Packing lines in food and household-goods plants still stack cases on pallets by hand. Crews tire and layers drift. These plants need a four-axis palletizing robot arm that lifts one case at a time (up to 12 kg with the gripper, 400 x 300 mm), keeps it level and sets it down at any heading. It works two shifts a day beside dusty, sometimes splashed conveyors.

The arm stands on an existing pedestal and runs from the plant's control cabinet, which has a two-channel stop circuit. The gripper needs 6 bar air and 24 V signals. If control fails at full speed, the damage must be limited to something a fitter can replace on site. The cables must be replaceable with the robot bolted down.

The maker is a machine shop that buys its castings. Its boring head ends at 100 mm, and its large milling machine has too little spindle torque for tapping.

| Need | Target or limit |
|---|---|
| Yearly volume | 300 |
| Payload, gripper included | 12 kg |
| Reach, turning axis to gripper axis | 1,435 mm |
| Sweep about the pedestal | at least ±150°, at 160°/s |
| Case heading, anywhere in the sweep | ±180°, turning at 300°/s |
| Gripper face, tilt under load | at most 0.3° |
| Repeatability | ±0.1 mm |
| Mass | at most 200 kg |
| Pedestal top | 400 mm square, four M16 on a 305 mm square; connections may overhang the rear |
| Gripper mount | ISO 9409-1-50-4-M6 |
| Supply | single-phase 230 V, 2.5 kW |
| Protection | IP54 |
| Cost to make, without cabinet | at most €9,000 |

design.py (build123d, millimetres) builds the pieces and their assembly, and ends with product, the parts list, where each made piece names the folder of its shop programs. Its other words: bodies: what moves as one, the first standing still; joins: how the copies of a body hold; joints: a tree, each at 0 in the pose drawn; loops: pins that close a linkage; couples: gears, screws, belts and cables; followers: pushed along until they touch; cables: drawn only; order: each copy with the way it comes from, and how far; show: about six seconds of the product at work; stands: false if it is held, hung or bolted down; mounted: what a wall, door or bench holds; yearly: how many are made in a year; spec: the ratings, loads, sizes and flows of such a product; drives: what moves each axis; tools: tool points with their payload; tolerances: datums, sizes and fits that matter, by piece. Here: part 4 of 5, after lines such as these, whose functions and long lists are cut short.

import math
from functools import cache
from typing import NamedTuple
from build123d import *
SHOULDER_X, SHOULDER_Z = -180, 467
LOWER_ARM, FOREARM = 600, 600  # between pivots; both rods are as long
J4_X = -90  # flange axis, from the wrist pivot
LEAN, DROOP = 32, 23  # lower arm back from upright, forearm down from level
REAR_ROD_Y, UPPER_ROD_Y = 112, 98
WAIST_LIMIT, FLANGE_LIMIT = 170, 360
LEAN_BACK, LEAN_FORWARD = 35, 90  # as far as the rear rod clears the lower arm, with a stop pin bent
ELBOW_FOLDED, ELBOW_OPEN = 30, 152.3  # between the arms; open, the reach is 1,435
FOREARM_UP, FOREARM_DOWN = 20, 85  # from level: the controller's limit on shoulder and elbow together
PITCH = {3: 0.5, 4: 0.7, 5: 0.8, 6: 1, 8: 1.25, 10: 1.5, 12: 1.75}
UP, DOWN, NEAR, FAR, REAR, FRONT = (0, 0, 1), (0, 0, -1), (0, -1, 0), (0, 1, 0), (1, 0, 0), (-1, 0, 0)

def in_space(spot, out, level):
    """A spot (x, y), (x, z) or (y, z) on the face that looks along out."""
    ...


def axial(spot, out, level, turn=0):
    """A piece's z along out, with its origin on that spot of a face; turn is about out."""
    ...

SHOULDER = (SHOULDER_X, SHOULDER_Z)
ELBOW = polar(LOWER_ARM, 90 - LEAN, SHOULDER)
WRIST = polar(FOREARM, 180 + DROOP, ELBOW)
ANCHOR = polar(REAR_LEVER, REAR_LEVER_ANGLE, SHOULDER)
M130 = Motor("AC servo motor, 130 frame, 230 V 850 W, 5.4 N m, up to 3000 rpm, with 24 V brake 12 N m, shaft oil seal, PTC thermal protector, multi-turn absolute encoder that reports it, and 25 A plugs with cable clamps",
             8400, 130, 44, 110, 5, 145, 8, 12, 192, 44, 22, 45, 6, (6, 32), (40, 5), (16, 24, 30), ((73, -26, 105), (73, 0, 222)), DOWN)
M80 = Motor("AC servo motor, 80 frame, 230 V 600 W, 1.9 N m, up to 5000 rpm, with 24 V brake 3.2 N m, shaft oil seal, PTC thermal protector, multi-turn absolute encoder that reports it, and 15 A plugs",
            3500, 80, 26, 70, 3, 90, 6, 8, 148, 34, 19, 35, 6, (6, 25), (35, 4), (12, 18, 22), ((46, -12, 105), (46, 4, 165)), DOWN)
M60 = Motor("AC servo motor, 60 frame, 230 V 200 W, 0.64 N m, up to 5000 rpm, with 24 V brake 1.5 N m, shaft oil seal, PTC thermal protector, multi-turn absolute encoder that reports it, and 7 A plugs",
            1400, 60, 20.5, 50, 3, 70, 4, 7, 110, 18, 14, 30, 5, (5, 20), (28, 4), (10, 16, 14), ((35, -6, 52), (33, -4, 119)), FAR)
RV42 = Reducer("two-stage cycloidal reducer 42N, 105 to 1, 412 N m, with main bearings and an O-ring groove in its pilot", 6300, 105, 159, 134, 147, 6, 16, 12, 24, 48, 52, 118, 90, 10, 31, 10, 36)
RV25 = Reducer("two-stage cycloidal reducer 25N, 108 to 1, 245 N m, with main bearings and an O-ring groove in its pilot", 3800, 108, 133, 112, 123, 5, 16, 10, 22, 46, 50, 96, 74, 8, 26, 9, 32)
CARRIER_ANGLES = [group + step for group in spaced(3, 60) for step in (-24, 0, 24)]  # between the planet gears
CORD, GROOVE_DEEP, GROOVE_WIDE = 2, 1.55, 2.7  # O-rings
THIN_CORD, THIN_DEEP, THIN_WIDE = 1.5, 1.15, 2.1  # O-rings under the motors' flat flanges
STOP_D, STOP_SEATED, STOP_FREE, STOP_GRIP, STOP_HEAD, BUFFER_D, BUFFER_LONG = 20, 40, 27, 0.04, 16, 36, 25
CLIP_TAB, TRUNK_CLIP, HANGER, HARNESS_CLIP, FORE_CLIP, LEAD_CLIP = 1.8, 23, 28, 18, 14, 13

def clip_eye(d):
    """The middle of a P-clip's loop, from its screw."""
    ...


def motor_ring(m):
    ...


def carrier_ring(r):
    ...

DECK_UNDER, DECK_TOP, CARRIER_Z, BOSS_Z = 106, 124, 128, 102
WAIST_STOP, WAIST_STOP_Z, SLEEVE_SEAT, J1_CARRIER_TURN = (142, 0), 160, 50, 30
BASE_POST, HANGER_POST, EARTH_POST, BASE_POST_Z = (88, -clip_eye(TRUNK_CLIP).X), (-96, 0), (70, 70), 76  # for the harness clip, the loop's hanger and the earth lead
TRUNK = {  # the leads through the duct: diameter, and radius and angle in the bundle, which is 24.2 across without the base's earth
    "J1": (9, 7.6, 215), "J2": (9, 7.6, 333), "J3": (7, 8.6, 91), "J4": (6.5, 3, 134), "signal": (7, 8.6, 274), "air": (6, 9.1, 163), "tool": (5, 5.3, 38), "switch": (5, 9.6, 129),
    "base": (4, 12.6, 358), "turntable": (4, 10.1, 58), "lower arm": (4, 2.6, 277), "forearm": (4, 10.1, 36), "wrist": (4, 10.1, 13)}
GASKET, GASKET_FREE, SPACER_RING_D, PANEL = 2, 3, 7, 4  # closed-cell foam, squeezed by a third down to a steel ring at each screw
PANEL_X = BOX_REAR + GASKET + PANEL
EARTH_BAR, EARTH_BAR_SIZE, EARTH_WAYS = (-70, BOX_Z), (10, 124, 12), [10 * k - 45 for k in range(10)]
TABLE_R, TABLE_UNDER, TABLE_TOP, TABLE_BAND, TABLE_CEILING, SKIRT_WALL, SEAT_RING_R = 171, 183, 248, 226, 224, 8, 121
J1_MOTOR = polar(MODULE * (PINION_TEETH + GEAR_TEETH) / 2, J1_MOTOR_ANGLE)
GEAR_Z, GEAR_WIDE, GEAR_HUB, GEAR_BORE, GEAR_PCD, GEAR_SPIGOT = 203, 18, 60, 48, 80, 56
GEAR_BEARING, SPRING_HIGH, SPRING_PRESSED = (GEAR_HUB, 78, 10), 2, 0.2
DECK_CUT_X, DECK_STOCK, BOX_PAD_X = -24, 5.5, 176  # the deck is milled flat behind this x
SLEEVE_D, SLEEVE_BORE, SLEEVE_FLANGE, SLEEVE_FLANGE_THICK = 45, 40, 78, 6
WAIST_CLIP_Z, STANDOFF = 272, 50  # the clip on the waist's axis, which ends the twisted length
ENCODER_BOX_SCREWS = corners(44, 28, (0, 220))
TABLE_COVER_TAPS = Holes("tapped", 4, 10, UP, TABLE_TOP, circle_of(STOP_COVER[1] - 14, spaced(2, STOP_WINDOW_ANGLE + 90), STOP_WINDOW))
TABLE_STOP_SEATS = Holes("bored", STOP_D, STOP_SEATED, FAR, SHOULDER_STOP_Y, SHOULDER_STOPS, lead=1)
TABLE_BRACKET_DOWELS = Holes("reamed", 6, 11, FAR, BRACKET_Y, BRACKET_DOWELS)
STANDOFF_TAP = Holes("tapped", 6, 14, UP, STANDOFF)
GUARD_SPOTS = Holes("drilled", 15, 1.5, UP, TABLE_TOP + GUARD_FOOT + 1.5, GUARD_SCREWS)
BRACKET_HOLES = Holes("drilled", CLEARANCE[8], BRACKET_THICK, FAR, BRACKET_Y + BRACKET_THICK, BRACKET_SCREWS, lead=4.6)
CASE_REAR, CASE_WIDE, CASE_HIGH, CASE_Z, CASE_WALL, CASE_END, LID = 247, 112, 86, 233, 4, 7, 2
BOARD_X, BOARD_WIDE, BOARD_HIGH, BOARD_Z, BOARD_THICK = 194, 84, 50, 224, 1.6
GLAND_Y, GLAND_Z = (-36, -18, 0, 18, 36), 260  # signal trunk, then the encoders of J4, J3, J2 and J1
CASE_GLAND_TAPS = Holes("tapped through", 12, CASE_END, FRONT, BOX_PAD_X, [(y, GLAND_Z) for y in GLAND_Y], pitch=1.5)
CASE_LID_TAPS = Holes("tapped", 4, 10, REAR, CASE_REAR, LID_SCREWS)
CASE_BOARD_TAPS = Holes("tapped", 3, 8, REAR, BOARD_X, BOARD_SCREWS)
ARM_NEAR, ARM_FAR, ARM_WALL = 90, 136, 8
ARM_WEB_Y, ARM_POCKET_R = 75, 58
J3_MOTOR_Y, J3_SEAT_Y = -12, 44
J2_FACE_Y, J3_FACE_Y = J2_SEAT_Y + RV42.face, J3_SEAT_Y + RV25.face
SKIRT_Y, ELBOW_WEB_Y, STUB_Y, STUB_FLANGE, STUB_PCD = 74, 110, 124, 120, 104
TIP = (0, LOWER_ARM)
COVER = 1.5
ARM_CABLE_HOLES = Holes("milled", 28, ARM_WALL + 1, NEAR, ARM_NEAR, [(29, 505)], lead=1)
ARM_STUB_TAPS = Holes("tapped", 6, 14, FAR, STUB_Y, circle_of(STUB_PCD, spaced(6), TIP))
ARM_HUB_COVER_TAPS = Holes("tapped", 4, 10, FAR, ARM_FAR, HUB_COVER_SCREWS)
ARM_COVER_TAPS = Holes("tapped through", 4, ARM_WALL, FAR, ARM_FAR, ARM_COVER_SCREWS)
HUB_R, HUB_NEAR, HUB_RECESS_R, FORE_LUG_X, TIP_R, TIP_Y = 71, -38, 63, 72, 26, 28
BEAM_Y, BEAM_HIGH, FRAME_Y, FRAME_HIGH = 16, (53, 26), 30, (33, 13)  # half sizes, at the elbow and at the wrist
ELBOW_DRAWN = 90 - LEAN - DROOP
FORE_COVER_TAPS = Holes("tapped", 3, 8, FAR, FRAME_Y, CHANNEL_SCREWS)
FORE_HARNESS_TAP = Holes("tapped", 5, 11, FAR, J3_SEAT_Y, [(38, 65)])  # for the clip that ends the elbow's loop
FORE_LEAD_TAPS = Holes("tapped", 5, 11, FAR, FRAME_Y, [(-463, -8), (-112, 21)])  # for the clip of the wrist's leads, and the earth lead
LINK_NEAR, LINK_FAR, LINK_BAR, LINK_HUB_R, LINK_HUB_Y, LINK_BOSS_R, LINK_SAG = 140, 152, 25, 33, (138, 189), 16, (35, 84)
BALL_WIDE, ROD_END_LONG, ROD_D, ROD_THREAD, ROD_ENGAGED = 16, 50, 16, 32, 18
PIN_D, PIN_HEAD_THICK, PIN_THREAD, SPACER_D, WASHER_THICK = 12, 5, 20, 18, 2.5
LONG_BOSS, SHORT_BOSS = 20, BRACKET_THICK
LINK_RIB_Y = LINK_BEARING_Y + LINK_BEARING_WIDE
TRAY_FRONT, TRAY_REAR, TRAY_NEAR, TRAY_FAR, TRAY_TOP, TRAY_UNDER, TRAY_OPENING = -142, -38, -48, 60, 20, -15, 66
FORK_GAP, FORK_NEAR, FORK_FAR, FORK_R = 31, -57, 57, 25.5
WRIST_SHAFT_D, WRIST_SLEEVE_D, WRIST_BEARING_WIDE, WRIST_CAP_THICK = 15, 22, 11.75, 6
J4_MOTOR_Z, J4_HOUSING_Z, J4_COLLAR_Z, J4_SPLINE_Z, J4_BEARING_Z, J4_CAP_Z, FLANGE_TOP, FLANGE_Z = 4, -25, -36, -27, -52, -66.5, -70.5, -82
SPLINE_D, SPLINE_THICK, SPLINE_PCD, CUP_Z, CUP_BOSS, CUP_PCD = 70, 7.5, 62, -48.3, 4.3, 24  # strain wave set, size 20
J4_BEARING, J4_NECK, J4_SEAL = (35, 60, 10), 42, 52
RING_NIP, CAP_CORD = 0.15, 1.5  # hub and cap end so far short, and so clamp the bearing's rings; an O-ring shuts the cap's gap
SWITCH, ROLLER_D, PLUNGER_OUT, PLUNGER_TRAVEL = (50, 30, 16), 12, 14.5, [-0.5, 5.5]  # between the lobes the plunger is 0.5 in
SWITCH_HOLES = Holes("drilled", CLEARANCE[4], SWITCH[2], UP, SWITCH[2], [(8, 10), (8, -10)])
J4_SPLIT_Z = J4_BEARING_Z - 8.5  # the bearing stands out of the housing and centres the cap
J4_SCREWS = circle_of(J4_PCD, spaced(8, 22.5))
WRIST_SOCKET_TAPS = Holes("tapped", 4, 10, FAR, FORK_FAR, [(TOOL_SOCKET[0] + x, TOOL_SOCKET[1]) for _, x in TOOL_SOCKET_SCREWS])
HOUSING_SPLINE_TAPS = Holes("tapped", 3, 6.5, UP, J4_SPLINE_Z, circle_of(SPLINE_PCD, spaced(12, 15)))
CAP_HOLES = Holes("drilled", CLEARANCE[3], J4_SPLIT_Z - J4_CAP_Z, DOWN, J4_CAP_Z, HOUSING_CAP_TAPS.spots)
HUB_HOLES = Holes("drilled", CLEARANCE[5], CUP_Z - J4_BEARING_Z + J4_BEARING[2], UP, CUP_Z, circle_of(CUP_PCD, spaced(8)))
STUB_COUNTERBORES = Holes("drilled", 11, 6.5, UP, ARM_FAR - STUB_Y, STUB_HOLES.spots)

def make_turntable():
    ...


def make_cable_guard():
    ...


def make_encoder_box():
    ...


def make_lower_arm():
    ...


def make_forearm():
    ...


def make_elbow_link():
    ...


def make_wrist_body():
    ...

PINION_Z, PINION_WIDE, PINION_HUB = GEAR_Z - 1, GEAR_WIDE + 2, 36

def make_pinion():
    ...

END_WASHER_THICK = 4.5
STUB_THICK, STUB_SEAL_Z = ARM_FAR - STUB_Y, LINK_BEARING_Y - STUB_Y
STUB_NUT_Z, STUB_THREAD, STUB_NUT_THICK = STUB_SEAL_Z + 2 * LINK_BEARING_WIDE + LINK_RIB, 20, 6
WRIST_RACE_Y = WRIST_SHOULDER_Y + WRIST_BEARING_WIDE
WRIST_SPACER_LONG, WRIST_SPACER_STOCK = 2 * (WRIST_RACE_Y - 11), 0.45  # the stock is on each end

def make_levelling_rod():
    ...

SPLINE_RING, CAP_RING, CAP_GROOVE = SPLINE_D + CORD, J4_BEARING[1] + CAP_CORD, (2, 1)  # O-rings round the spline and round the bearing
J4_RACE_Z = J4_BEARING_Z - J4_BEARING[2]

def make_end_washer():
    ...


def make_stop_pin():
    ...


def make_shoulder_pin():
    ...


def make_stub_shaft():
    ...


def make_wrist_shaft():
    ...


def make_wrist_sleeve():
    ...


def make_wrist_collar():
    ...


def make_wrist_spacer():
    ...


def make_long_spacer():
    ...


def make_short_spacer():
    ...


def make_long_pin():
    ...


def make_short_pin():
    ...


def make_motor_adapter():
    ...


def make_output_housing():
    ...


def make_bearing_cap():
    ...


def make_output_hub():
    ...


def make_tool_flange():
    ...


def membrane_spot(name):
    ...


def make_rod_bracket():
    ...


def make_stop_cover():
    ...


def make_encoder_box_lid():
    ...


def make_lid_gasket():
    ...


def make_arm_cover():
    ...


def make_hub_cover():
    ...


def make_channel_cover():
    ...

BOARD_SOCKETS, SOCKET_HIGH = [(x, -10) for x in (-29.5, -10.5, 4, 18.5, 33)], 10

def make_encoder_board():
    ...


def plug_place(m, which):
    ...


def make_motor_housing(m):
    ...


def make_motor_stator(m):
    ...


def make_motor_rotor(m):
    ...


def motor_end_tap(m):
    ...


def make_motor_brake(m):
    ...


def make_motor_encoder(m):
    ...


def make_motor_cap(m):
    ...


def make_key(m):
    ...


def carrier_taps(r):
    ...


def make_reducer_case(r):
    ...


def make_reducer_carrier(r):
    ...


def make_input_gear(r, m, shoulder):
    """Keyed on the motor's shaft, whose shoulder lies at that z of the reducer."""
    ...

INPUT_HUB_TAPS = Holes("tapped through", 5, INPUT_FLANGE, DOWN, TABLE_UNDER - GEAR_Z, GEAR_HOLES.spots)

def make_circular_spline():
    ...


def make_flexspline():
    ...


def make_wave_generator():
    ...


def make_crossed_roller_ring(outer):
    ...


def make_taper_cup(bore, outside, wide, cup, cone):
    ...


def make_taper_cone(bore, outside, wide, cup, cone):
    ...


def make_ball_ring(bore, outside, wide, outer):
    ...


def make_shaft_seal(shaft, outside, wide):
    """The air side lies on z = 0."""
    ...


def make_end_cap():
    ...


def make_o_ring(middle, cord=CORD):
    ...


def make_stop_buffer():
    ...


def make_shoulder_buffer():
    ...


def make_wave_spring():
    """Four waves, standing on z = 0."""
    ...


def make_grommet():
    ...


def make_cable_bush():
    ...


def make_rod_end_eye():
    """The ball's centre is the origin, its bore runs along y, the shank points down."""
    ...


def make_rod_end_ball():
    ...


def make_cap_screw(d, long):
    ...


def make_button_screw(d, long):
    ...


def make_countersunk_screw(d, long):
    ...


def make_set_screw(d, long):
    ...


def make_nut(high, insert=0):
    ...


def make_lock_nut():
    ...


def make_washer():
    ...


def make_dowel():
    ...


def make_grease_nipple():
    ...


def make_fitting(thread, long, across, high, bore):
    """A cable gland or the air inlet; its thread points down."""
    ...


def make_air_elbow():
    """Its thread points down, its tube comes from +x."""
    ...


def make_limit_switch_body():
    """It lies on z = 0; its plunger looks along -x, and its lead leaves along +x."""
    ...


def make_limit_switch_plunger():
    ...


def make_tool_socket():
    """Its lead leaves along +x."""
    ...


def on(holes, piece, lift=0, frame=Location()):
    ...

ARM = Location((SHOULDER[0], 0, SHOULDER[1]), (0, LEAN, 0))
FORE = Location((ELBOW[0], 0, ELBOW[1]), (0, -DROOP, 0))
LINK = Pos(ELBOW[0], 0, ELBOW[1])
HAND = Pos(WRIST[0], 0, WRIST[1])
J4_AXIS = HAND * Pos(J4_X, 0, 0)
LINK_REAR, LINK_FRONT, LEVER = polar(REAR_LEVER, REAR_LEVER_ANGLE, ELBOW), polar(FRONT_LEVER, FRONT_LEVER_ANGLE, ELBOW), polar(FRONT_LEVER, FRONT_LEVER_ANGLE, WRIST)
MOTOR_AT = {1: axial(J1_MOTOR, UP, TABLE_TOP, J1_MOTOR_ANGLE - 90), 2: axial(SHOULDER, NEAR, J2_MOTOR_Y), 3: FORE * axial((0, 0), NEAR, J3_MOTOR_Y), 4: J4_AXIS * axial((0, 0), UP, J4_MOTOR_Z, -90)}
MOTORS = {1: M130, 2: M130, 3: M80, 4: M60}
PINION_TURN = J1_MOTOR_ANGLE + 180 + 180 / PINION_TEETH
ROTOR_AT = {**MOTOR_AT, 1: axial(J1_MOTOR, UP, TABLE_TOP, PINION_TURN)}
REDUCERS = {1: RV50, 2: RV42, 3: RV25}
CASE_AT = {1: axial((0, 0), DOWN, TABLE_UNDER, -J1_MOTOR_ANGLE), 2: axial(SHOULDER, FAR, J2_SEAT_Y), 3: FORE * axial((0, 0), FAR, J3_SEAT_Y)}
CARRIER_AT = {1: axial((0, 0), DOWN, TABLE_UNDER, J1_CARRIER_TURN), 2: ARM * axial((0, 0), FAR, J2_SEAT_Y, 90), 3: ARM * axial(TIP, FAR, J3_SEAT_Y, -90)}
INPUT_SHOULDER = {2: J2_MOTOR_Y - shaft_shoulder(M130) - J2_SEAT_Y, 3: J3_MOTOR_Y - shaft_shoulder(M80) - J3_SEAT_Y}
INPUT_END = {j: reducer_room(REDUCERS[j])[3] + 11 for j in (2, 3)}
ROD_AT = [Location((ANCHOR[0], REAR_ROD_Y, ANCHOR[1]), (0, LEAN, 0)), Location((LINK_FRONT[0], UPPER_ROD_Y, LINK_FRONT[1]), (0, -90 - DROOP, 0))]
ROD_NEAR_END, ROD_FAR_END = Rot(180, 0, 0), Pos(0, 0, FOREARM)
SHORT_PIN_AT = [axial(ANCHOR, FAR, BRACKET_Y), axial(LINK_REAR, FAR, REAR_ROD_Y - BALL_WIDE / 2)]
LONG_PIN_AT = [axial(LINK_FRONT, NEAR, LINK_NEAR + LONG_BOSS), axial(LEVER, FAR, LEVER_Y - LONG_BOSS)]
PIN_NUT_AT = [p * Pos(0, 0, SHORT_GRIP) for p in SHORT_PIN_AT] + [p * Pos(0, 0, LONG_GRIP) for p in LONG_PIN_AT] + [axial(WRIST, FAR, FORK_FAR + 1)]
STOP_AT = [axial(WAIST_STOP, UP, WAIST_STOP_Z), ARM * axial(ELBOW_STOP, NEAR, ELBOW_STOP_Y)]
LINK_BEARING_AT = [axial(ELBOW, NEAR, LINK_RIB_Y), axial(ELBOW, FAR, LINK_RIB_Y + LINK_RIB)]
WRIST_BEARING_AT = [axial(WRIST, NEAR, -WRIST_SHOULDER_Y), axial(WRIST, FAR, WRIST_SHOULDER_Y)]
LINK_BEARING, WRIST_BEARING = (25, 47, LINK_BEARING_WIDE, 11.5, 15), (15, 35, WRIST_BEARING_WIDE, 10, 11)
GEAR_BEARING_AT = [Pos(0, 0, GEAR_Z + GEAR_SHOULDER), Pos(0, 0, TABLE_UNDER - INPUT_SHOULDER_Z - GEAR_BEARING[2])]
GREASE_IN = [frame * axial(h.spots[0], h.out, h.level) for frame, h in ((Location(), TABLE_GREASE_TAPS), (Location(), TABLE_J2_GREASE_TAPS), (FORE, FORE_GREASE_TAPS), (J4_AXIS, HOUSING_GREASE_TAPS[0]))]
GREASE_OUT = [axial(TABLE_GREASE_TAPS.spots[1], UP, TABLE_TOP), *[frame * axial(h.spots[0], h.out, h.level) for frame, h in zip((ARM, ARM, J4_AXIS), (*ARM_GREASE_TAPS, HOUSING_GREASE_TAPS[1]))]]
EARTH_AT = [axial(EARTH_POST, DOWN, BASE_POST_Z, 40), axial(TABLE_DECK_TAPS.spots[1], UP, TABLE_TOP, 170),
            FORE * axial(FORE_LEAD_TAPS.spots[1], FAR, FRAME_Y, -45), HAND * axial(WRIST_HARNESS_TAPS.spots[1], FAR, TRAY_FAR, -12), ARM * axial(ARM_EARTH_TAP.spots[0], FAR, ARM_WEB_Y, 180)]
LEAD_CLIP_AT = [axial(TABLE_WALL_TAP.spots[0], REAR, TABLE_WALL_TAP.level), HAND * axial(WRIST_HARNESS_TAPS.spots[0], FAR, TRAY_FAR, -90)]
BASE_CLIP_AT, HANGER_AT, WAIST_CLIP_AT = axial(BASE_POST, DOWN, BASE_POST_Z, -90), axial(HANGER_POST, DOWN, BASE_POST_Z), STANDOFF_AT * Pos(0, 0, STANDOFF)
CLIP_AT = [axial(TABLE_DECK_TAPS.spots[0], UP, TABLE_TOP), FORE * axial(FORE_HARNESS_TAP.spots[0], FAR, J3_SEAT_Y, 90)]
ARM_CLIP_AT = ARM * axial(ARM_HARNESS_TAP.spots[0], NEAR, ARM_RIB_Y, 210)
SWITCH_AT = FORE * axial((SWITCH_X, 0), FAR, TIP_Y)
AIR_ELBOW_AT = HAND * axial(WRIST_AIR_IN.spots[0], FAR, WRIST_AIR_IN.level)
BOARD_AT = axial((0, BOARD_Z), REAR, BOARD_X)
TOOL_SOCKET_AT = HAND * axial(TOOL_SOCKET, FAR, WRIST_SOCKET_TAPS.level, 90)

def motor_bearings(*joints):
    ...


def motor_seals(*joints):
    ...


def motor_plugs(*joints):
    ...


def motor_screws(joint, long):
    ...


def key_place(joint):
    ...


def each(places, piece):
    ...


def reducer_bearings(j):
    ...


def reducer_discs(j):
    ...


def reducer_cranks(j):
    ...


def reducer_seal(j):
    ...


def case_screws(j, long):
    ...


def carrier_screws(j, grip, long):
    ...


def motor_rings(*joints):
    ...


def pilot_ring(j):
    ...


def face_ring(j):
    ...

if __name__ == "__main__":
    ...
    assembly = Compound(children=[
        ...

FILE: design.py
        *each(GEAR_BEARING_AT, make_ball_ring(*GEAR_BEARING, False)),  # Gear bearing inner ring
        *each(GEAR_BEARING_AT, make_ball_ring(*GEAR_BEARING, True)),  # Gear bearing outer ring
        GEAR_BEARING_AT[0] * Pos(0, 0, GEAR_BEARING[2] - SPRING_PRESSED / 2) * make_wave_spring(),  # Wave spring-1
        axial((0, 0), DOWN, TABLE_TOP - 1) * make_shaft_seal(SLEEVE_D, 62, 8),  # Sleeve lip seal-1
        axial(J1_MOTOR, UP, PINION_Z, PINION_TURN) * make_pinion(),  # Pinion-1
        axial(J1_MOTOR, DOWN, PINION_Z) * make_end_washer(),  # End washer-1
        axial(J1_MOTOR, DOWN, PINION_Z - END_WASHER_THICK + 0.18) * make_countersunk_screw(6, 16),  # Pinion screw-1

        Location() * make_turntable(),  # Turntable-1
        Location() * make_cable_guard(),  # Cable guard-1
        *on(GUARD_SPOTS, make_cap_screw(8, 25), -GUARD_SPOTS.depth),  # Guard screw
        Location() * make_rod_bracket(),  # Rod bracket-1
        *on(BRACKET_HOLES, make_countersunk_screw(8, 25), -0.14),  # Bracket screw
        *on(TABLE_BRACKET_DOWELS, make_dowel(), -10),  # Bracket dowel
        *each(STOP_AT, make_stop_pin()),  # Stop pin
        *each([p * Pos(0, 0, STOP_FREE) for p in STOP_AT], make_stop_buffer()),  # Stop buffer
        Location() * make_stop_cover(),  # Stop cover-1
        *on(TABLE_COVER_TAPS, make_button_screw(4, 8), COVER),  # Stop cover screw
        *on(TABLE_STOP_SEATS, make_shoulder_pin()),  # Shoulder pin
        *on(TABLE_STOP_SEATS, make_shoulder_buffer()),  # Shoulder buffer
        *each(GREASE_IN, make_grease_nipple()),  # Grease nipple
        *each([p * Pos(0, 0, -1) for p in GREASE_OUT], make_set_screw(6, 8)),  # Drain plug
        Location() * make_encoder_box(),  # Encoder box-1
        *[axial(s, REAR, BOX_PAD_X + CASE_END) * make_cap_screw(5, 16) for s in ENCODER_BOX_SCREWS],  # Encoder box screw
        *on(CASE_GLAND_TAPS, make_fitting(12, 8, 14, 18, 7)),  # Cable gland
        BOARD_AT * make_encoder_board(),  # Encoder board-1
        *on(CASE_BOARD_TAPS, make_cap_screw(3, 8), BOARD_THICK),  # Board screw
        Location() * make_lid_gasket(),  # Lid gasket-1
        Location() * make_encoder_box_lid(),  # Encoder box lid-1
        *on(CASE_LID_TAPS, make_button_screw(4, 12), GASKET + LID),  # Lid screw

        *each([MOTOR_AT[1], MOTOR_AT[2]], make_motor_housing(M130)),  # Large motor housing
        *each([MOTOR_AT[1], MOTOR_AT[2]], make_motor_stator(M130)),  # Large motor stator
        *each([ROTOR_AT[1], ROTOR_AT[2]], make_motor_rotor(M130)),  # Large motor rotor
        *motor_bearings(1, 2),  # Large motor bearing
        *motor_seals(1, 2),  # Large motor shaft seal
        *each([MOTOR_AT[1], MOTOR_AT[2]], make_motor_brake(M130)),  # Large motor brake
        *each([MOTOR_AT[1], MOTOR_AT[2]], make_motor_encoder(M130)),  # Large motor encoder
        *each([MOTOR_AT[1], MOTOR_AT[2]], make_motor_cap(M130)),  # Large motor cap
        *motor_plugs(1, 2),  # Large motor plug
        *each([key_place(1), key_place(2)], make_key(M130)),  # Large motor key
        *motor_rings(1, 2),  # Large motor O-ring
        *(motor_screws(1, 25) + motor_screws(2, 25)),  # Large motor screw

        CASE_AT[2] * make_reducer_case(RV42),  # J2 reducer case-1
        CARRIER_AT[2] * make_reducer_carrier(RV42),  # J2 reducer carrier-1
        *reducer_bearings(2),  # J2 reducer main bearing
        *reducer_discs(2),  # J2 reducer cycloid disc
        *reducer_cranks(2),  # J2 reducer crankshaft
        reducer_seal(2),  # J2 reducer lip seal-1
        CASE_AT[2] * make_input_gear(RV42, M130, INPUT_SHOULDER[2]),  # J2 reducer input gear-1
        CASE_AT[2] * Pos(0, 0, INPUT_END[2]) * make_cap_screw(6, 35),  # J2 input screw-1
        pilot_ring(2),  # J2 case O-ring-1
        face_ring(2),  # J2 carrier O-ring-1
        *case_screws(2, 35),  # J2 case screw
        *carrier_screws(2, ARM_WEB_Y - J2_FACE_Y, 35),  # J2 carrier screw

        ARM * make_lower_arm(),  # Lower arm-1
        ARM * make_arm_cover(),  # Arm cover-1
        *on(ARM_COVER_TAPS, make_button_screw(4, 8), COVER, ARM),  # Arm cover screw
        ARM * make_hub_cover(),  # Hub cover-1
        *on(ARM_HUB_COVER_TAPS, make_button_screw(4, 8), COVER, ARM),  # Hub cover screw
        ARM * axial((0, 0), FAR, ARM_FAR) * make_grommet(),  # Hub grommet-1
        *on(ARM_CABLE_HOLES, make_cable_bush(), 0, ARM),  # Cable bush

        CASE_AT[3] * make_reducer_case(RV25),  # J3 reducer case-1

        CARRIER_AT[3] * make_reducer_carrier(RV25),  # J3 reducer carrier-1
        *reducer_bearings(3),  # J3 reducer main bearing
        *reducer_discs(3),  # J3 reducer cycloid disc
        *reducer_cranks(3),  # J3 reducer crankshaft
        reducer_seal(3),  # J3 reducer lip seal-1
        CASE_AT[3] * make_input_gear(RV25, M80, INPUT_SHOULDER[3]),  # J3 reducer input gear-1
        CASE_AT[3] * Pos(0, 0, INPUT_END[3]) * make_cap_screw(6, 70),  # J3 input screw-1
        pilot_ring(3),  # J3 case O-ring-1
        face_ring(3),  # J3 carrier O-ring-1
        *case_screws(3, 35),  # J3 case screw
        *carrier_screws(3, ELBOW_WEB_Y - J3_FACE_Y, 30),  # J3 carrier screw
        MOTOR_AT[3] * make_motor_housing(M80),  # J3 motor housing-1
        MOTOR_AT[3] * make_motor_stator(M80),  # J3 motor stator-1
        ROTOR_AT[3] * make_motor_rotor(M80),  # J3 motor rotor-1
        *motor_bearings(3),  # J3 motor bearing
        *motor_seals(3),  # J3 motor shaft seal
        MOTOR_AT[3] * make_motor_brake(M80),  # J3 motor brake-1
        MOTOR_AT[3] * make_motor_encoder(M80),  # J3 motor encoder-1
        MOTOR_AT[3] * make_motor_cap(M80),  # J3 motor cap-1
        *motor_plugs(3),  # J3 motor plug
        key_place(3) * make_key(M80),  # J3 motor key-1
        *motor_rings(3),  # J3 motor O-ring
        *motor_screws(3, 20),  # J3 motor screw
        FORE * make_forearm(),  # Forearm-1
        FORE * make_channel_cover(),  # Channel cover-1
        *on(FORE_COVER_TAPS, make_button_screw(3, 8), COVER, FORE),  # Channel cover screw
        SWITCH_AT * make_limit_switch_body(),  # Limit switch body-1
        SWITCH_AT * make_limit_switch_plunger(),  # Limit switch plunger-1
        *on(SWITCH_HOLES, make_cap_screw(4, 25), 0, SWITCH_AT),  # Limit switch screw

        ARM * axial(TIP, FAR, STUB_Y) * make_stub_shaft(),  # Stub shaft-1
        *on(ARM_STUB_TAPS, make_cap_screw(6, 16), STUB_THICK - STUB_COUNTERBORES.depth, ARM),  # Stub screw
        LINK * make_elbow_link(),  # Elbow link-1
        *each(LINK_BEARING_AT, make_taper_cup(*LINK_BEARING)),  # Link bearing outer ring
        *each(LINK_BEARING_AT, make_taper_cone(*LINK_BEARING)),  # Link bearing inner ring
        axial(ELBOW, FAR, LINK_HUB_Y[0] + 0.5) * make_shaft_seal(35, 47, 4.5),  # Link lip seal-1
        axial(ELBOW, FAR, STUB_Y + STUB_NUT_Z) * make_lock_nut(),  # Stub lock nut-1
        axial(ELBOW, FAR, LINK_HUB_Y[1] - 4) * make_end_cap(),  # Link end cap-1
        *each([p * Pos(0, 0, ROD_END_LONG - ROD_ENGAGED) for p in ROD_AT], make_levelling_rod()),  # Levelling rod
        *each([p * ROD_NEAR_END for p in ROD_AT], make_rod_end_eye()),  # Right-hand rod end eye
        *each([p * ROD_NEAR_END for p in ROD_AT], make_rod_end_ball()),  # Right-hand rod end ball
        *each([p * ROD_FAR_END for p in ROD_AT], make_rod_end_eye()),  # Left-hand rod end eye
        *each([p * ROD_FAR_END for p in ROD_AT], make_rod_end_ball()),  # Left-hand rod end ball
        *each([p * Pos(0, 0, ROD_END_LONG) for p in ROD_AT], make_nut(6)),  # Right-hand jam nut
        *each([p * Pos(0, 0, FOREARM - ROD_END_LONG - 6) for p in ROD_AT], make_nut(6)),  # Left-hand jam nut
        *each(SHORT_PIN_AT, make_short_pin()),  # Short pin
        *each([p * Pos(0, 0, z) for p, z in zip(SHORT_PIN_AT, (SHORT_BOSS, BALL_WIDE))], make_short_spacer()),  # Short spacer
        *each(LONG_PIN_AT, make_long_pin()),  # Long pin
        *each([p * Pos(0, 0, LONG_BOSS) for p in LONG_PIN_AT], make_long_spacer()),  # Long spacer
        *each(PIN_NUT_AT, make_washer()),  # Pin washer
        *each([p * Pos(0, 0, WASHER_THICK) for p in PIN_NUT_AT], make_nut(10.8, 3.6)),  # Pin nut

        HAND * make_wrist_body(),  # Wrist body-1
        axial(WRIST, FAR, FORK_NEAR) * make_wrist_shaft(),  # Wrist shaft-1
        axial(WRIST, FAR, -FORK_GAP) * make_wrist_collar(),  # Wrist collar-1
        axial(WRIST, FAR, -WRIST_SPACER_LONG / 2) * make_wrist_spacer(),  # Wrist spacer-1
        axial(WRIST, FAR, WRIST_RACE_Y) * make_wrist_sleeve(),  # Wrist sleeve-1
        *each(WRIST_BEARING_AT, make_taper_cup(*WRIST_BEARING)),  # Wrist bearing outer ring
        *each(WRIST_BEARING_AT, make_taper_cone(*WRIST_BEARING)),  # Wrist bearing inner ring
        *each([axial(WRIST, FAR, 0.5 - TIP_Y), axial(WRIST, NEAR, TIP_Y - 0.5)], make_shaft_seal(WRIST_SLEEVE_D, 35, 7)),  # Wrist lip seal
        AIR_ELBOW_AT * make_air_elbow(),  # Air fitting-1
        TOOL_SOCKET_AT * make_tool_socket(),  # Tool socket-1
        *on(WRIST_SOCKET_TAPS, make_cap_screw(4, 12), 4, HAND),  # Tool socket screw
        J4_AXIS * make_motor_adapter(),  # Motor adapter-1
        J4_AXIS * make_output_housing(),  # Output housing-1
        *[J4_AXIS * axial(s, DOWN, J4_COLLAR_Z) * make_cap_screw(4, 30) for s in J4_SCREWS],  # Output housing screw
        J4_AXIS * Pos(0, 0, J4_RACE_Z) * make_crossed_roller_ring(True),  # Crossed roller bearing outer ring-1
        J4_AXIS * Pos(0, 0, J4_RACE_Z) * make_crossed_roller_ring(False),  # Crossed roller bearing inner ring-1
        J4_AXIS * make_bearing_cap(),  # Bearing cap-1
        *on(CAP_HOLES, make_cap_screw(3, 12), 0, J4_AXIS),  # Bearing cap screw
        J4_AXIS * Pos(0, 0, J4_CAP_Z) * make_shaft_seal(J4_NECK, J4_SEAL, 4),  # Flange lip seal-1
        J4_AXIS * make_output_hub(),  # Output hub-1
        J4_AXIS * make_tool_flange(),  # Tool flange-1
        J4_AXIS * Pos(0, 0, J4_SPLINE_Z) * make_circular_spline(),  # Circular spline-1
        *on(HOUSING_SPLINE_TAPS, make_cap_screw(3, 12), SPLINE_THICK, J4_AXIS),  # Circular spline screw
        J4_AXIS * make_flexspline(),  # Flexspline-1
        J4_AXIS * Pos(0, 0, J4_HOUSING_Z + GROOVE_DEEP / 2) * make_o_ring(SPLINE_RING),  # Adapter O-ring-1
        J4_AXIS * Pos(0, 0, J4_SPLIT_Z + (CAP_GROOVE[1] - RING_NIP) / 2) * make_o_ring(CAP_RING, CAP_CORD),  # Bearing cap O-ring-1
        *on(HUB_HOLES, make_cap_screw(5, 25), CUP_BOSS, J4_AXIS),  # Flexspline screw
        J4_AXIS * Rot(0, 0, -90) * make_wave_generator(),  # Wave generator-1
        J4_AXIS * axial((0, 0), DOWN, J4_SPLINE_Z - 3) * make_cap_screw(5, 16),  # Wave generator screw-1
        MOTOR_AT[4] * make_motor_housing(M60),  # J4 motor housing-1
        MOTOR_AT[4] * make_motor_stator(M60),  # J4 motor stator-1
        ROTOR_AT[4] * make_motor_rotor(M60),  # J4 motor rotor-1
        *motor_bearings(4),  # J4 motor bearing
        *motor_seals(4),  # J4 motor shaft seal
        MOTOR_AT[4] * make_motor_brake(M60),  # J4 motor brake-1
        MOTOR_AT[4] * make_motor_encoder(M60),  # J4 motor encoder-1
        MOTOR_AT[4] * make_motor_cap(M60),  # J4 motor cap-1
        *motor_plugs(4),  # J4 motor plug
        key_place(4) * make_key(M60),  # J4 motor key-1
        *motor_rings(4),  # J4 motor O-ring
        *motor_screws(4, 16),  # J4 motor screw
    ])


# ---------------------------------------------------------------- the product
WHITE, BLACK = "#f1f1ef paint", "black paint"
MADE = {  # material and finish; A356 comes from the foundry aged to T6, 42CrMo4 as quenched and tempered bar
    "Base": ("cast iron", WHITE), "Turntable": ("ductile iron", WHITE), "Lower arm": ("ductile iron", WHITE),
    **dict.fromkeys(["Connector box", "Encoder box", "Cable guard", "Forearm", "Elbow link", "Wrist body"], ("aluminium A356", WHITE)),
    **dict.fromkeys(["Encoder box lid", "Arm cover", "Hub cover", "Channel cover", "Base cover", "Stop cover"], ("steel DC01", WHITE)),
    **dict.fromkeys(["Panel gasket", "Lid gasket"], ("foam", "light grey rubber")),  # closed-cell EPDM
    **dict.fromkeys(["Centre gear", "Pinion"], ("alloy steel 42CrMo4", "ground steel")),
    **dict.fromkeys(["Long pin", "Short pin", "Wrist shaft"], ("alloy steel 42CrMo4", WHITE)),
    **dict.fromkeys(["Levelling rod", "Long spacer", "Short spacer"], ("steel C45", WHITE)),
    **dict.fromkeys(["End washer", "Wrist spacer"], ("steel C45", "bright steel")),
    **dict.fromkeys(["Cable sleeve", "Wrist sleeve", "Wrist collar", "Output housing", "Bearing cap", "Tool flange"], ("steel C45", "nickel")),
    "Stub shaft": ("alloy steel 42CrMo4", "nickel"), "Output hub": ("alloy steel 42CrMo4", "bright steel"), **dict.fromkeys(["Stop pin", "Shoulder pin"], ("alloy steel 42CrMo4", "grey steel")),
    "Rod bracket": ("structural steel S355", WHITE), "Connector panel": ("mild steel S235", WHITE), "Duct membrane": ("rubber EPDM", "black rubber"),
    "Motor adapter": ("aluminium 6061-T6", WHITE), "Encoder board": ("FR4", "green plastic"),
}
# Cap screws are class 12.9 and go in with medium threadlocker; drain plugs and screws through a sealed wall go in with thread sealant.
STANDARD = {
    "Duct screw": "ISO4762 M6x20", "Panel screw": "ISO7380 M4x12", "Socket screw": "ISO4762 M4x8", "Earth bar screw": "ISO4762 M4x16", "Earth screw": "ISO4762 M5x10",
    "Base clip screw": "ISO4762 M6x12", "Harness clip screw": "ISO4762 M5x10", "Sleeve screw": "ISO4762 M5x16",
    "J1 case screw": "ISO4762 M10x40", "J1 carrier screw": "ISO4762 M12x45", "Centre gear screw": "ISO4762 M5x20", "Pinion screw": "ISO10642 M6x16",
    "Guard screw": "ISO4762 M8x25", "Bracket screw": "ISO10642 M8x25", "Bracket dowel": "ISO2338 6x20", "Stop cover screw": "ISO7380 M4x8", "Limit switch screw": "ISO4762 M4x25",
    "Drain plug": "ISO4026 M6x8", "Encoder box screw": "ISO4762 M5x16", "Board screw": "ISO4762 M3x8", "Lid screw": "ISO7380 M4x12",
    "Large motor screw": "ISO4762 M8x25", "J2 input screw": "ISO4762 M6x35", "J2 case screw": "ISO4762 M6x35", "J2 carrier screw": "ISO4762 M10x35",
    "Arm cover screw": "ISO7380 M4x8", "Hub cover screw": "ISO7380 M4x8", "Channel cover screw": "ISO7380 M3x8", "Base cover screw": "ISO7380 M4x8",
    "J3 input screw": "ISO4762 M6x70", "J3 case screw": "ISO4762 M5x35", "J3 carrier screw": "ISO4762 M8x30", "J3 motor screw": "ISO4762 M6x20",
    "Stub screw": "ISO4762 M6x16", "Right-hand jam nut": "ISO4035 M12", "Pin washer": "ISO7089 M12", "Pin nut": "ISO7040 M12",
    "Output housing screw": "ISO4762 M4x30", "Bearing cap screw": "ISO4762 M3x12", "Circular spline screw": "ISO4762 M3x12",
    "Flexspline screw": "ISO4762 M5x25", "Wave generator screw": "ISO4762 M5x16", "J4 motor screw": "ISO4762 M4x16", "Tool socket screw": "ISO4762 M4x12",
}
MOTOR_PARTS = {  # copies in a motor, the share of its mass in each, material, finish
    "housing": (1, 0.25, "aluminium", BLACK), "stator": (1, 0.33, "steel laminations and copper", "copper"), "rotor": (1, 0.2, "steel and magnets", "ground steel"),
    "bearing": (2, 0.02, "bearing steel", "ground steel"), "brake": (1, 0.12, "steel", "blackened steel"), "encoder": (1, 0.012, "plastic", "green plastic"),
    "cap": (1, 0.03, "aluminium", BLACK), "plug": (2, 0.008, "plastic", "black plastic"), "key": (1, 0.001, "steel", "bright steel"), "shaft seal": (1, 0.001, "rubber FKM", "black rubber"),
}
REDUCER_PARTS = {"case": (1, 0.32), "carrier": (1, 0.27), "main bearing": (2, 0.055), "cycloid disc": (2, 0.11), "crankshaft": (3, 0.015), "lip seal": (1, 0.005)}
MOTOR_NAMES = {1: "Large motor", 2: "Large motor", 3: "J3 motor", 4: "J4 motor"}
INPUTS = {1: "J1 reducer input hub", 2: "J2 reducer input gear", 3: "J3 reducer input gear"}
STRAIN_WAVE = "strain wave reducer, cup set with its hub bored 14 and keyed, size 20, 50 to 1, 25 N m"
LIMIT_SWITCH = "roller plunger limit switch 30 x 50 x 16, 2 positive-opening NC contacts, 24 V 1 A, trips at 2.5 of 6 mm, with its lead, IP67"


def xyz(point):
    return [round(c, 3) + 0 for c in Vector(point)]


def thread(d, start, end, male=False, pitch=0, **more):
    return {"male": male, "d": d, "pitch": pitch or PITCH[d], "from": xyz(start), "to": xyz(end), **more}


def threads(holes):
    return [thread(holes.d, a, b) for a, b in zip(holes.mouths(), holes.mouths(-holes.depth))]


def bought(name, material, finish, grams, tapped=()):
    return {"bought": name, "material": material, "finish": finish, "grams": round(grams, 1), **({"threads": list(tapped)} if tapped else {})}


def steel(name, grams, tapped=(), finish="ground steel"):
    return bought(name, "bearing steel", finish, grams, tapped)


def nitrile(name, grams):
    return bought(name, "rubber NBR", "black rubber", grams)


def o_ring(middle, cord=CORD):
    return nitrile(f"O-ring {round(middle - cord)} x {cord}, NBR", middle * cord ** 2 / 320)


def rod_end(hand):
    name = f"female rod end M12, {hand}-hand, bore 12, 19 kN"
    return {f"{hand.title()}-hand rod end eye": bought(name, "zinc steel", WHITE, 81, [thread(12, (0, 0, -ROD_END_LONG), (0, 0, 22 - ROD_END_LONG), hand=hand)]),
            f"{hand.title()}-hand rod end ball": steel(name, 26, finish="chrome")}


pieces = {name: {"folder": name.lower().replace(" ", "_"), "material": material, "finish": finish} for name, (material, finish) in MADE.items()}
pieces |= {name: {"bought": size, "finish": "zinc steel"} for name, size in STANDARD.items()}
for j, m in MOTORS.items():
    pieces |= {f"{MOTOR_NAMES[j]} {part}": bought(m.name, material, finish, share * m.grams, threads(motor_end_tap(m)) if part == "rotor" else ())
               for part, (_, share, material, finish) in MOTOR_PARTS.items()}
for j, r in REDUCERS.items():
    pieces |= {f"J{j} reducer {part}": steel(r.name, share * r.grams, threads(carrier_taps(r)) if part == "carrier" else ()) for part, (_, share) in REDUCER_PARTS.items()}
    pieces |= {f"J{j} reducer lip seal": nitrile(r.name, 0.005 * r.grams), INPUTS[j]: steel(r.name, 0.03 * r.grams, threads(INPUT_HUB_TAPS) if j == 1 else ()),
               f"J{j} case O-ring": o_ring(r.pilot - GROOVE_DEEP), f"J{j} carrier O-ring": o_ring(carrier_ring(r))}
pieces |= {
    "Power socket": bought("heavy-duty modular panel connector size 10B, 9 poles of 40 A, 12 poles of 10 A and earth, 250 V, crimp contacts, keyed, IP65", "aluminium and plastic", "light grey paint", 190),
    "Signal socket": bought("heavy-duty panel connector size 10B, 24 poles and screen, crimp contacts, keyed, IP65", "aluminium and plastic", "light grey paint", 170),
    "Tool socket": bought("M12 socket, 8 poles, 30 V 2 A, in a flanged housing moulded on its lead, IP67", "plastic", "light grey plastic", 18),
    "Sump plug": bought("taper screw plug DIN 906 M14 x 1.5", "steel", "zinc steel", 9, [thread(14, (0, 0, 0), (0, 0, -10), True, 1.5)]),
    "Air inlet": bought("bulkhead push-in fitting M12 x 1 for 6 mm tube", "brass", "nickel", 22, [thread(12, (0, 0, 0), (0, 0, -14), True, 1)]),
    "Air fitting": bought("push-in elbow M5 with its sealing ring, for 6 mm tube, 10 bar", "brass", "nickel", 7, [thread(5, (0, 0, 0), (0, 0, -4), True)]),
    "Limit switch body": bought(LIMIT_SWITCH, "zinc", "light grey paint", 85), "Limit switch plunger": bought(LIMIT_SWITCH, "steel", "bright steel", 9),
    "Cable gland": bought("cable gland M12 x 1.5 for 4.5 to 7 mm, IP68", "brass", "nickel", 12, [thread(12, (0, 0, 0), (0, 0, -8), True, 1.5)]),
    "Grease nipple": bought("grease nipple DIN 71412 A M6", "steel", "zinc steel", 3, [thread(6, (0, 0, 0), (0, 0, -5.5), True)]),
    "Earth terminal": bought("ring terminal M5 for 2.5 mm2", "copper", "tin", 2),
    **{name: bought(f"P-clip {d} mm, rubber-lined steel, M{screw}", "steel", "zinc steel", grams) for name, d, screw, grams in (
        ("Base clip", TRUNK_CLIP, 6, 14), ("Waist clip", TRUNK_CLIP, 6, 14), ("Loop hanger", HANGER, 6, 16), ("Harness clip", HARNESS_CLIP, 5, 10), ("Forearm clip", FORE_CLIP, 5, 8), ("Lead clip", LEAD_CLIP, 5, 8))},
    "Standoff": bought(f"hexagon standoff M6 x {STANDOFF}, male and female, 10 across flats", "steel", "zinc steel", 33, [thread(6, (0, 0, 0), (0, 0, -10), True), *threads(STANDOFF_TAP)]),
    "Wave spring": {**bought("wave spring washer for a 78 mm bearing seat, 77.5 x 70 x 0.6, 4.5 high free, 150 N at 2", "spring steel", "blackened steel", 4), "flexible": True},
    "Earth bar": bought(f"brass earth bar, {len(EARTH_WAYS)} screw terminals for 0.5 to 2.5 mm2", "brass", "brass", 110),
    "Spacer ring": bought("spacer ring 4.3 x 7 x 2", "steel", "zinc steel", 0.4),
    "Hub grommet": bought("split strain-relief grommet for a bundle of 18 to 20 mm, 40 mm hole, 1.5 mm sheet", "rubber", "light grey rubber", 9),
    "Cable bush": bought("split strain-relief bush for a bundle of 18 to 20 mm, 28 mm hole", "rubber", "light grey rubber", 4),
    "Stop buffer": bought("polyurethane buffer bush 15.5 x 36 x 25, 95 Shore A", "TPU", "light grey rubber", 25),
    "Shoulder buffer": bought("polyurethane buffer bush 19.5 x 30 x 40, 95 Shore A", "TPU", "light grey rubber", 20),
    "Sleeve O-ring": o_ring(SLEEVE_SEAT - GROOVE_DEEP), **{f"{MOTOR_NAMES[j]} O-ring": o_ring(motor_ring(m), THIN_CORD) for j, m in MOTORS.items()},
    "Adapter O-ring": o_ring(SPLINE_RING), "Bearing cap O-ring": o_ring(CAP_RING, CAP_CORD),
    "Sleeve lip seal": nitrile("rotary shaft seal 45 x 62 x 8, NBR", 18), "Link lip seal": nitrile("rotary shaft seal 35 x 47 x 4.5, NBR", 7),
    "Wrist lip seal": nitrile("rotary shaft seal 22 x 35 x 7, NBR", 7), "Flange lip seal": nitrile("rotary shaft seal 42 x 52 x 4, NBR", 5),
    "Link end cap": nitrile("sealing cap 47 x 4, NBR on steel", 12),
    "Gear bearing inner ring": steel("ball bearing 61812, 60 x 78 x 10", 40), "Gear bearing outer ring": steel("ball bearing 61812, 60 x 78 x 10", 65),
    "Link bearing outer ring": steel("tapered roller bearing 32005 P5, 25 x 47 x 15", 38), "Link bearing inner ring": steel("tapered roller bearing 32005 P5, 25 x 47 x 15", 74),
    "Wrist bearing outer ring": steel("tapered roller bearing 30202 P5, 15 x 35 x 11.75", 16), "Wrist bearing inner ring": steel("tapered roller bearing 30202 P5, 15 x 35 x 11.75", 34),
    "Crossed roller bearing outer ring": steel("crossed roller bearing 35 x 60 x 10, split outer ring, 7.64 kN", 65), "Crossed roller bearing inner ring": steel("crossed roller bearing 35 x 60 x 10, split outer ring, 7.64 kN", 55),
    "Stub lock nut": bought("self-locking bearing nut M20 x 1", "steel", "bright steel", 19, [thread(STUB_THREAD, (0, 0, 0), (0, 0, STUB_NUT_THICK), pitch=1)]),
    "Left-hand jam nut": bought("thin nut M12, left-hand", "steel", "zinc steel", 8, [thread(12, (0, 0, 0), (0, 0, 6), hand="left")]),
    **rod_end("right"), **rod_end("left"),
    "Circular spline": bought(STRAIN_WAVE, "cast iron", "grey steel", 130), "Flexspline": bought(STRAIN_WAVE, "alloy steel", "bright steel", 56), "Wave generator": steel(STRAIN_WAVE, 84),
}
for name in ("Large motor screw", "J3 motor screw", "J4 motor screw", "Output housing screw"):
    pieces[name]["finish"] = "blackened steel"


def many(name, count, first=1):
    return [f"{name}-{n}" for n in range(first, first + count)]


def one(*names, number=1):
    return [f"{name}-{number}" for name in names]


def motor(j, *parts):
    return [copy for part in parts or MOTOR_PARTS for copy in many(f"{MOTOR_NAMES[j]} {part}", MOTOR_PARTS[part][0], 1 + MOTOR_PARTS[part][0] * (j == 2))]


def motor_fixed(j):
    return motor(j, "housing", "stator", "bearing", "brake", "encoder", "cap", "plug", "shaft seal")


def motor_bolts(j):
    return many(f"{MOTOR_NAMES[j]} screw", 4, 1 + 4 * (j == 2))


def reducer(j, *parts):
    return [copy for part in parts or REDUCER_PARTS for copy in many(f"J{j} reducer {part}", REDUCER_PARTS[part][0])]


def case_side(j):
    return reducer(j, "case", "main bearing", "lip seal") + one(f"J{j} case O-ring") + many(f"J{j} case screw", REDUCERS[j].screws)


def carrier_side(j):
    return reducer(j, "carrier", "cycloid disc", "crankshaft") + one(f"J{j} carrier O-ring") + many(f"J{j} carrier screw", len(CARRIER_ANGLES))


def rod(n):
    return one("Levelling rod", "Right-hand rod end eye", "Left-hand rod end eye", "Right-hand jam nut", "Left-hand jam nut", number=n)


def pin(size, n, hand, rod_number):
    nut = n + 2 * (size == "Long")
    return one(f"{size} pin", f"{size} spacer", number=n) + one("Pin washer", "Pin nut", number=nut) + one(f"{hand}-hand rod end ball", number=rod_number)


bodies = {
    "base": ["Base-1", *carrier_side(1), "Gear bearing outer ring-2"],
    "turntable": [*one("Turntable", "Cable guard", "Rod bracket", "Encoder box", "Encoder board", "Lid gasket", "Encoder box lid", "Gear bearing outer ring", "Sleeve lip seal", "Harness clip", "Harness clip screw", "Lead clip", "Drain plug"),
                  *case_side(1), *case_side(2), *motor_fixed(1), *motor_fixed(2), *many("Large motor screw", 8), *many("Large motor O-ring", 2), *many("Guard screw", 2), *many("Bracket screw", 3), *many("Bracket dowel", 2),
                  *many("Grease nipple", 2), *many("Encoder box screw", 4), *many("Cable gland", 5), *many("Board screw", 4), *many("Lid screw", 4),
                  *one("Earth terminal", "Earth screw", number=2), "Harness clip screw-3", *many("Spacer ring", 4, 7), *pin("Short", 1, "Right", 1),
                  *one("Wave spring", "Standoff", "Waist clip", "Stop cover"), "Base clip screw-3", *many("Stop cover screw", 2), *many("Shoulder pin", 2), *many("Shoulder buffer", 2)],
    "waist input": one(INPUTS[1], "Centre gear") + many("Gear bearing inner ring", 2) + many("Centre gear screw", 6),
    "waist rotor": motor(1, "rotor", "key") + one("Pinion", "End washer", "Pinion screw"),
    "shoulder rotor": motor(2, "rotor", "key") + one(INPUTS[2], "J2 input screw"),
    "lower arm": [*one("Lower arm", "Arm cover", "Hub cover", "Hub grommet", "Cable bush", "Stub shaft", "Stub lock nut"), *carrier_side(2), *carrier_side(3), *many("Arm cover screw", 6), *many("Hub cover screw", 4),
                  *many("Stub screw", 6), *many("Link bearing inner ring", 2), *one("Stop pin", "Stop buffer", number=2),
                  *many("Drain plug", 2, 2), *one("Earth terminal", "Earth screw", number=5), "Harness clip-3", "Harness clip screw-6"],
    "forearm": [*one("Forearm", "Channel cover", "J3 motor O-ring"), *case_side(3), *motor_fixed(3), *motor_bolts(3), *many("Channel cover screw", 6), *many("Wrist bearing outer ring", 2), *many("Wrist lip seal", 2),
                *one("Grease nipple", "Earth terminal", "Earth screw", number=3), *one("Harness clip", "Harness clip screw", number=2), "Forearm clip-1", "Harness clip screw-5",
                "Limit switch body-1", *many("Limit switch screw", 2)],
    "switch plunger": one("Limit switch plunger"),
    "elbow rotor": motor(3, "rotor", "key") + one(INPUTS[3], "J3 input screw"),
    "elbow link": [*one("Elbow link", "Link lip seal", "Link end cap"), *many("Link bearing outer ring", 2), *pin("Short", 2, "Left", 1), *pin("Long", 1, "Right", 2)],
    "rear rod": rod(1),
    "upper rod": rod(2),
    "wrist": [*one("Wrist body", "Wrist shaft", "Wrist collar", "Wrist spacer", "Wrist sleeve", "Air fitting", "Motor adapter", "Output housing", "Crossed roller bearing outer ring", "Bearing cap", "Flange lip seal", "Circular spline"),
              *many("Wrist bearing inner ring", 2), *one("Pin washer", "Pin nut", number=5), *pin("Long", 2, "Left", 2), *many("Output housing screw", len(J4_SCREWS)), *many("Bearing cap screw", 8), *many("Circular spline screw", 12),
              *motor_fixed(4), *motor_bolts(4), *one("Earth terminal", "Earth screw", "Harness clip screw", "Grease nipple", "Drain plug", number=4), "Lead clip-2",
              *one("J4 motor O-ring", "Adapter O-ring", "Bearing cap O-ring", "Tool socket"), *many("Tool socket screw", 2)],
    "flange rotor": motor(4, "rotor", "key") + one("Wave generator", "Wave generator screw"),
    "flange": one("Tool flange", "Output hub", "Flexspline", "Crossed roller bearing inner ring") + many("Flexspline screw", 8),
}


def hinge(name, on_body, moves, at, axis, limits=None, **more):
    return {"name": name, "type": "hinge", "on": on_body, "moves": moves, "at": xyz(at), "axis": list(axis), **({"range": limits} if limits else {}), **more}


def across(spot, y):
    return in_space(spot, FAR, y)


FLANGE_CENTRE = (WRIST[0] + J4_X, 0, WRIST[1] + FLANGE_Z)
ELBOW_LESS_SHOULDER = [DROOP - FOREARM_DOWN, DROOP + FOREARM_UP]  # the controller keeps to it, and the wrist's limit switch trips beyond
joints = [
    hinge("waist", "base", "turntable", (0, 0, CARRIER_Z), UP, [-WAIST_LIMIT, WAIST_LIMIT]),
    hinge("shoulder", "turntable", "lower arm", across(SHOULDER, J2_FACE_Y), NEAR, [LEAN - LEAN_BACK, LEAN + LEAN_FORWARD], after={"elbow": 50}),
    hinge("elbow", "lower arm", "forearm", across(ELBOW, J3_FACE_Y), FAR, [ELBOW_FOLDED - ELBOW_DRAWN, ELBOW_OPEN - ELBOW_DRAWN], after={"shoulder": 66}),
    hinge("wrist pivot", "forearm", "wrist", across(WRIST, 0), FAR),
    hinge("flange", "wrist", "flange", FLANGE_CENTRE, UP, [-FLANGE_LIMIT, FLANGE_LIMIT]),
    hinge("link pivot", "lower arm", "elbow link", across(ELBOW, LINK_RIB_Y), FAR),
    hinge("rear rod pivot", "turntable", "rear rod", across(ANCHOR, REAR_ROD_Y), FAR),
    hinge("upper rod pivot", "elbow link", "upper rod", across(LINK_FRONT, UPPER_ROD_Y), FAR),
    hinge("waist input", "turntable", "waist input", (0, 0, GEAR_Z), UP),
    hinge("waist rotor", "turntable", "waist rotor", MOTOR_AT[1].position, UP),
    hinge("shoulder rotor", "turntable", "shoulder rotor", MOTOR_AT[2].position, NEAR),
    hinge("elbow rotor", "forearm", "elbow rotor", MOTOR_AT[3].position, FAR),
    hinge("flange rotor", "wrist", "flange rotor", MOTOR_AT[4].position, UP),
    {"name": "switch plunger", "type": "slide", "on": "forearm", "moves": "switch plunger", "at": xyz((SWITCH_AT * Pos(0, 0, SWITCH[2] / 2)).position), "axis": list(SWITCH_AT.x_axis.direction), "range": PLUNGER_TRAVEL},
]


# ---------------------------------------------------------------- harness
def way(body, *points, frame=Location()):
    return [(body, (frame * Pos(*p)).position) for p in points]


def beside(path, radius, angle):
    """One lead of a bundle: it keeps its place round the bundle's middle through every bend."""
    points = [p for _, p in path]
    legs = [(b - a).normalized() for a, b in zip(points, points[1:])]
    side = legs[0].cross(Vector(UP)).normalized()
    offset = (side * math.cos(math.radians(angle)) + side.cross(legs[0]) * math.sin(math.radians(angle))) * radius
    shifted = []
    for (body, point), before, after in zip(path, [legs[0], *legs], [*legs, legs[-1]]):
        mitre = (before + after).normalized()
        shifted.append((body, point + offset - before * (offset.dot(mitre) / before.dot(mitre))))
        offset -= mitre * (2 * offset.dot(mitre))
    return shifted


def plug(j, which, body, straight):
    """From a point in front of a motor's plug into it."""
    return way(body, *[(0, 0, MOTORS[j].plug[2] + z) for z in (straight, 0)], frame=MOTOR_AT[j] * plug_place(MOTORS[j], which))


def lead(d, finish, path):
    """A cable along a path of corners, each bent as widely as its legs allow, up to four diameters. Round corners of no body it hangs free."""
    points = [p for _, p in path]
    legs = [b - a for a, b in zip(points, points[1:])]
    turns = [0, *(math.tan(math.radians(a.get_angle(b)) / 2) for a, b in zip(legs, legs[1:])), 0]
    through = [(path[0][0], points[0], legs[0])]
    for k in range(1, len(legs)):
        before, after = legs[k - 1].normalized(), legs[k].normalized()
        radius = min(4 * d, *((legs[n].length - 1) / max(turns[n] + turns[n + 1], 0.01) for n in (k - 1, k)))
        start, end = points[k] - before * radius * turns[k], points[k] + after * radius * turns[k]
        if turns[k] < 0.02:
            through.append((path[k][0], points[k], after))
            continue
        middle = points[k] + (after - before).normalized() * radius * (math.hypot(1, turns[k]) - 1)
        through += [(path[k][0], start, before), *[(path[k][0], middle, before + after)] * (turns[k] > 0.45), (path[k][0], end, after)]
    through.append((path[-1][0], points[-1], legs[-1]))
    return {"d": d, "finish": finish, "through": [[body, xyz(point), xyz(heading.normalized())] for body, point, heading in through if body]}


def from_panel(name, spot, top=0):
    """From the back of the panel through the membrane, and on round the waist's loop and up the sleeve to top."""
    path = way("base", (PANEL_X - 14, *spot), (328, *spot), (215, *membrane_spot(name)), (162, *membrane_spot(name)))
    return path + (beside(WAIST_LOOP + way("turntable", (WAIST_EYE.X, 0, top)), *TRUNK[name][1:]) if top else [])


def earth_way(k):
    return EARTH_BAR[0], EARTH_BAR[1] + EARTH_WAYS[k]


def to_bar(spot, k):
    """From the back of the power socket, where the motor cables' sheaths end, to a terminal of the earth bar."""
    return way("base", (PANEL_X - 14, *spot), (326, *spot), (326, *earth_way(k)), (PANEL_X - 14, *earth_way(k)))


def from_board(k):
    """From a socket on the encoder board out through its gland."""
    (y, z), x = BOARD_SOCKETS[k], BOARD_X + BOARD_THICK + SOCKET_HIGH
    return way("turntable", (x, y, BOARD_Z + z), (x + 26, y, BOARD_Z + z), (x + 26, GLAND_Y[k], GLAND_Z), (150 - 9 * (4 - k), GLAND_Y[k], GLAND_Z))


def over_deck(k, z):
    return from_board(k) + way("turntable", (66, -62 + 5 * k, z), (-48 + 4 * k, -56 + 5 * k, z))


def up_the_arm(name, first=0):
    return beside(ARM_WAY + ELBOW_LOOP + OVER_ELBOW, *ARM_BUNDLE[name])[first:]


def along_forearm(name):
    return beside(FOREARM_WAY + WRIST_LOOP, *FORE_BUNDLE[name])[:len(FOREARM_WAY)]


def to_wrist(name, first=0):
    """Up the arm, along the forearm, and in a bow over the end of the wrist's shaft to the clip on its far side."""
    return up_the_arm(name, first) + along_forearm(name) + beside(FOREARM_WAY + WRIST_LOOP, *WRIST_BUNDLE[name])[len(FOREARM_WAY):-1]


def past_wrist_clip(name, x):
    return beside(FOREARM_WAY + WRIST_LOOP[:-1] + way("wrist", (x, WRIST_EYE_Y, 0), frame=HAND), *WRIST_BUNDLE[name])[-1:]


def through_wall_clip(before, after, x):
    """Up through the clip on the upright, x beside its middle."""
    eye = clip_eye(LEAD_CLIP)
    return way("turntable", (eye.X + x, before, eye.Z), (eye.X + x, after, eye.Z), frame=LEAD_CLIP_AT[0])

def to_earth(n, body, *before):
    return way(body, *before, (17, 0, 2.5), frame=EARTH_AT[n])


# Radius and angle of each lead in its bundle: 19.1 across in the arm, 15.4 in the forearm's clip, 14.4 in the wrist's.
ARM_BUNDLE = {"J3": (6.1, 77), "J4": (1.7, 292), "air": (6.6, 15), "J3 encoder": (7.1, 173), "J4 encoder": (7.1, 215), "tool": (7.1, 327), "switch": (7.1, 256),
              "lower arm": (7.5, 123), "forearm": (3.7, 140), "wrist": (7.6, 292)}
FORE_BUNDLE = {"J4": (4.4, 40), "air": (4.7, 313), "J4 encoder": (5.2, 113), "tool": (5.2, 171), "switch": (5.2, 240), "wrist": (0.8, 205)}
WRIST_BUNDLE = {"J4": (4, 46), "air": (4.2, 312), "J4 encoder": (4.7, 126), "tool": (4.7, 189), "wrist": (5.1, 243)}
DECK_EYE, (BUSH_X, BUSH_U) = (CLIP_AT[0] * Pos(clip_eye(HARNESS_CLIP))).position, ARM_CABLE_HOLES.spots[0]
HANGER_EYE, WAIST_EYE, TRUNK_Z = (HANGER_AT * Pos(clip_eye(HANGER))).position, (WAIST_CLIP_AT * Pos(clip_eye(TRUNK_CLIP))).position, BASE_POST_Z - clip_eye(TRUNK_CLIP).Z
ARM_EYE_AT = ARM_CLIP_AT * Pos(clip_eye(HARNESS_CLIP))
LOOP_Y, LOOP_Z = J3_SEAT_Y + clip_eye(HARNESS_CLIP).Z, FORE_HARNESS_TAP.spots[0][1] - clip_eye(HARNESS_CLIP).X
LEADS_Y, LEADS_Z, CHANNEL_Y = FRAME_Y + clip_eye(FORE_CLIP).Z, FORE_LEAD_TAPS.spots[0][1] - clip_eye(FORE_CLIP).X, 20
WRIST_EYE_Y, BOW_Y = TRAY_FAR + clip_eye(LEAD_CLIP).Z, 104
CONDUIT_END = 8  # from the middle of a clip: each conduit is thick woven sleeving that bends with its leads, wider than its clips and so captive between them
# From the base's clip once round under the deck, through the hanger, and up to the clip on the waist's axis: 0.8 m, so the waist twists it by 210 degrees a metre.
WAIST_LOOP = way("base", (108, 0, TRUNK_Z), (58, 0, TRUNK_Z), *[(x, y, HANGER_EYE.Z) for x, y in (
    (28, -30), (28, -78), (-4, -110), (-58, -110), (HANGER_EYE.X, -50), (HANGER_EYE.X, 50), (-72, 96), (-32, 96), (WAIST_EYE.X, 64), (WAIST_EYE.X, 0))])
# Through the clip on the deck, into the shoulder on its axis, up the lower arm and out through the bush.
ARM_WAY = way("turntable", (DECK_EYE.X - 4, 34, 318), (DECK_EYE.X, 88, DECK_EYE.Z), (DECK_EYE.X, 182, DECK_EYE.Z)) + way(None, (SHOULDER_X, 200, SHOULDER_Z))
ARM_WAY += way("lower arm", (0, 146, 0), (0, 104, 0), (0, 115, 110), (-34, 117, 175), (-34, 117, 412), (BUSH_X, 117, 454), (BUSH_X, 117, BUSH_U), (BUSH_X, ARM_EYE_AT.position.Y, BUSH_U), frame=ARM)
# In a conduit round the back of the reducer, 480 long from the clip on the arm's rib to that on the forearm. The two hold it in one plane, and as the elbow opens it bows out to the rear, clear of the stop's horn.
ELBOW_LOOP = way("lower arm", (0, CONDUIT_END, 0), (0, 22, 0), (-14, 46, 0), frame=ARM_EYE_AT) + way(None, (-80, 84, 0), frame=ARM_EYE_AT)
ELBOW_LOOP += way(None, (144, LOOP_Y, LOOP_Z - 55), frame=FORE) + way("forearm", (86, LOOP_Y, LOOP_Z - 15), frame=FORE)
OVER_ELBOW = way("forearm", (64, LOOP_Y, LOOP_Z), (22, LOOP_Y, LOOP_Z), frame=FORE)
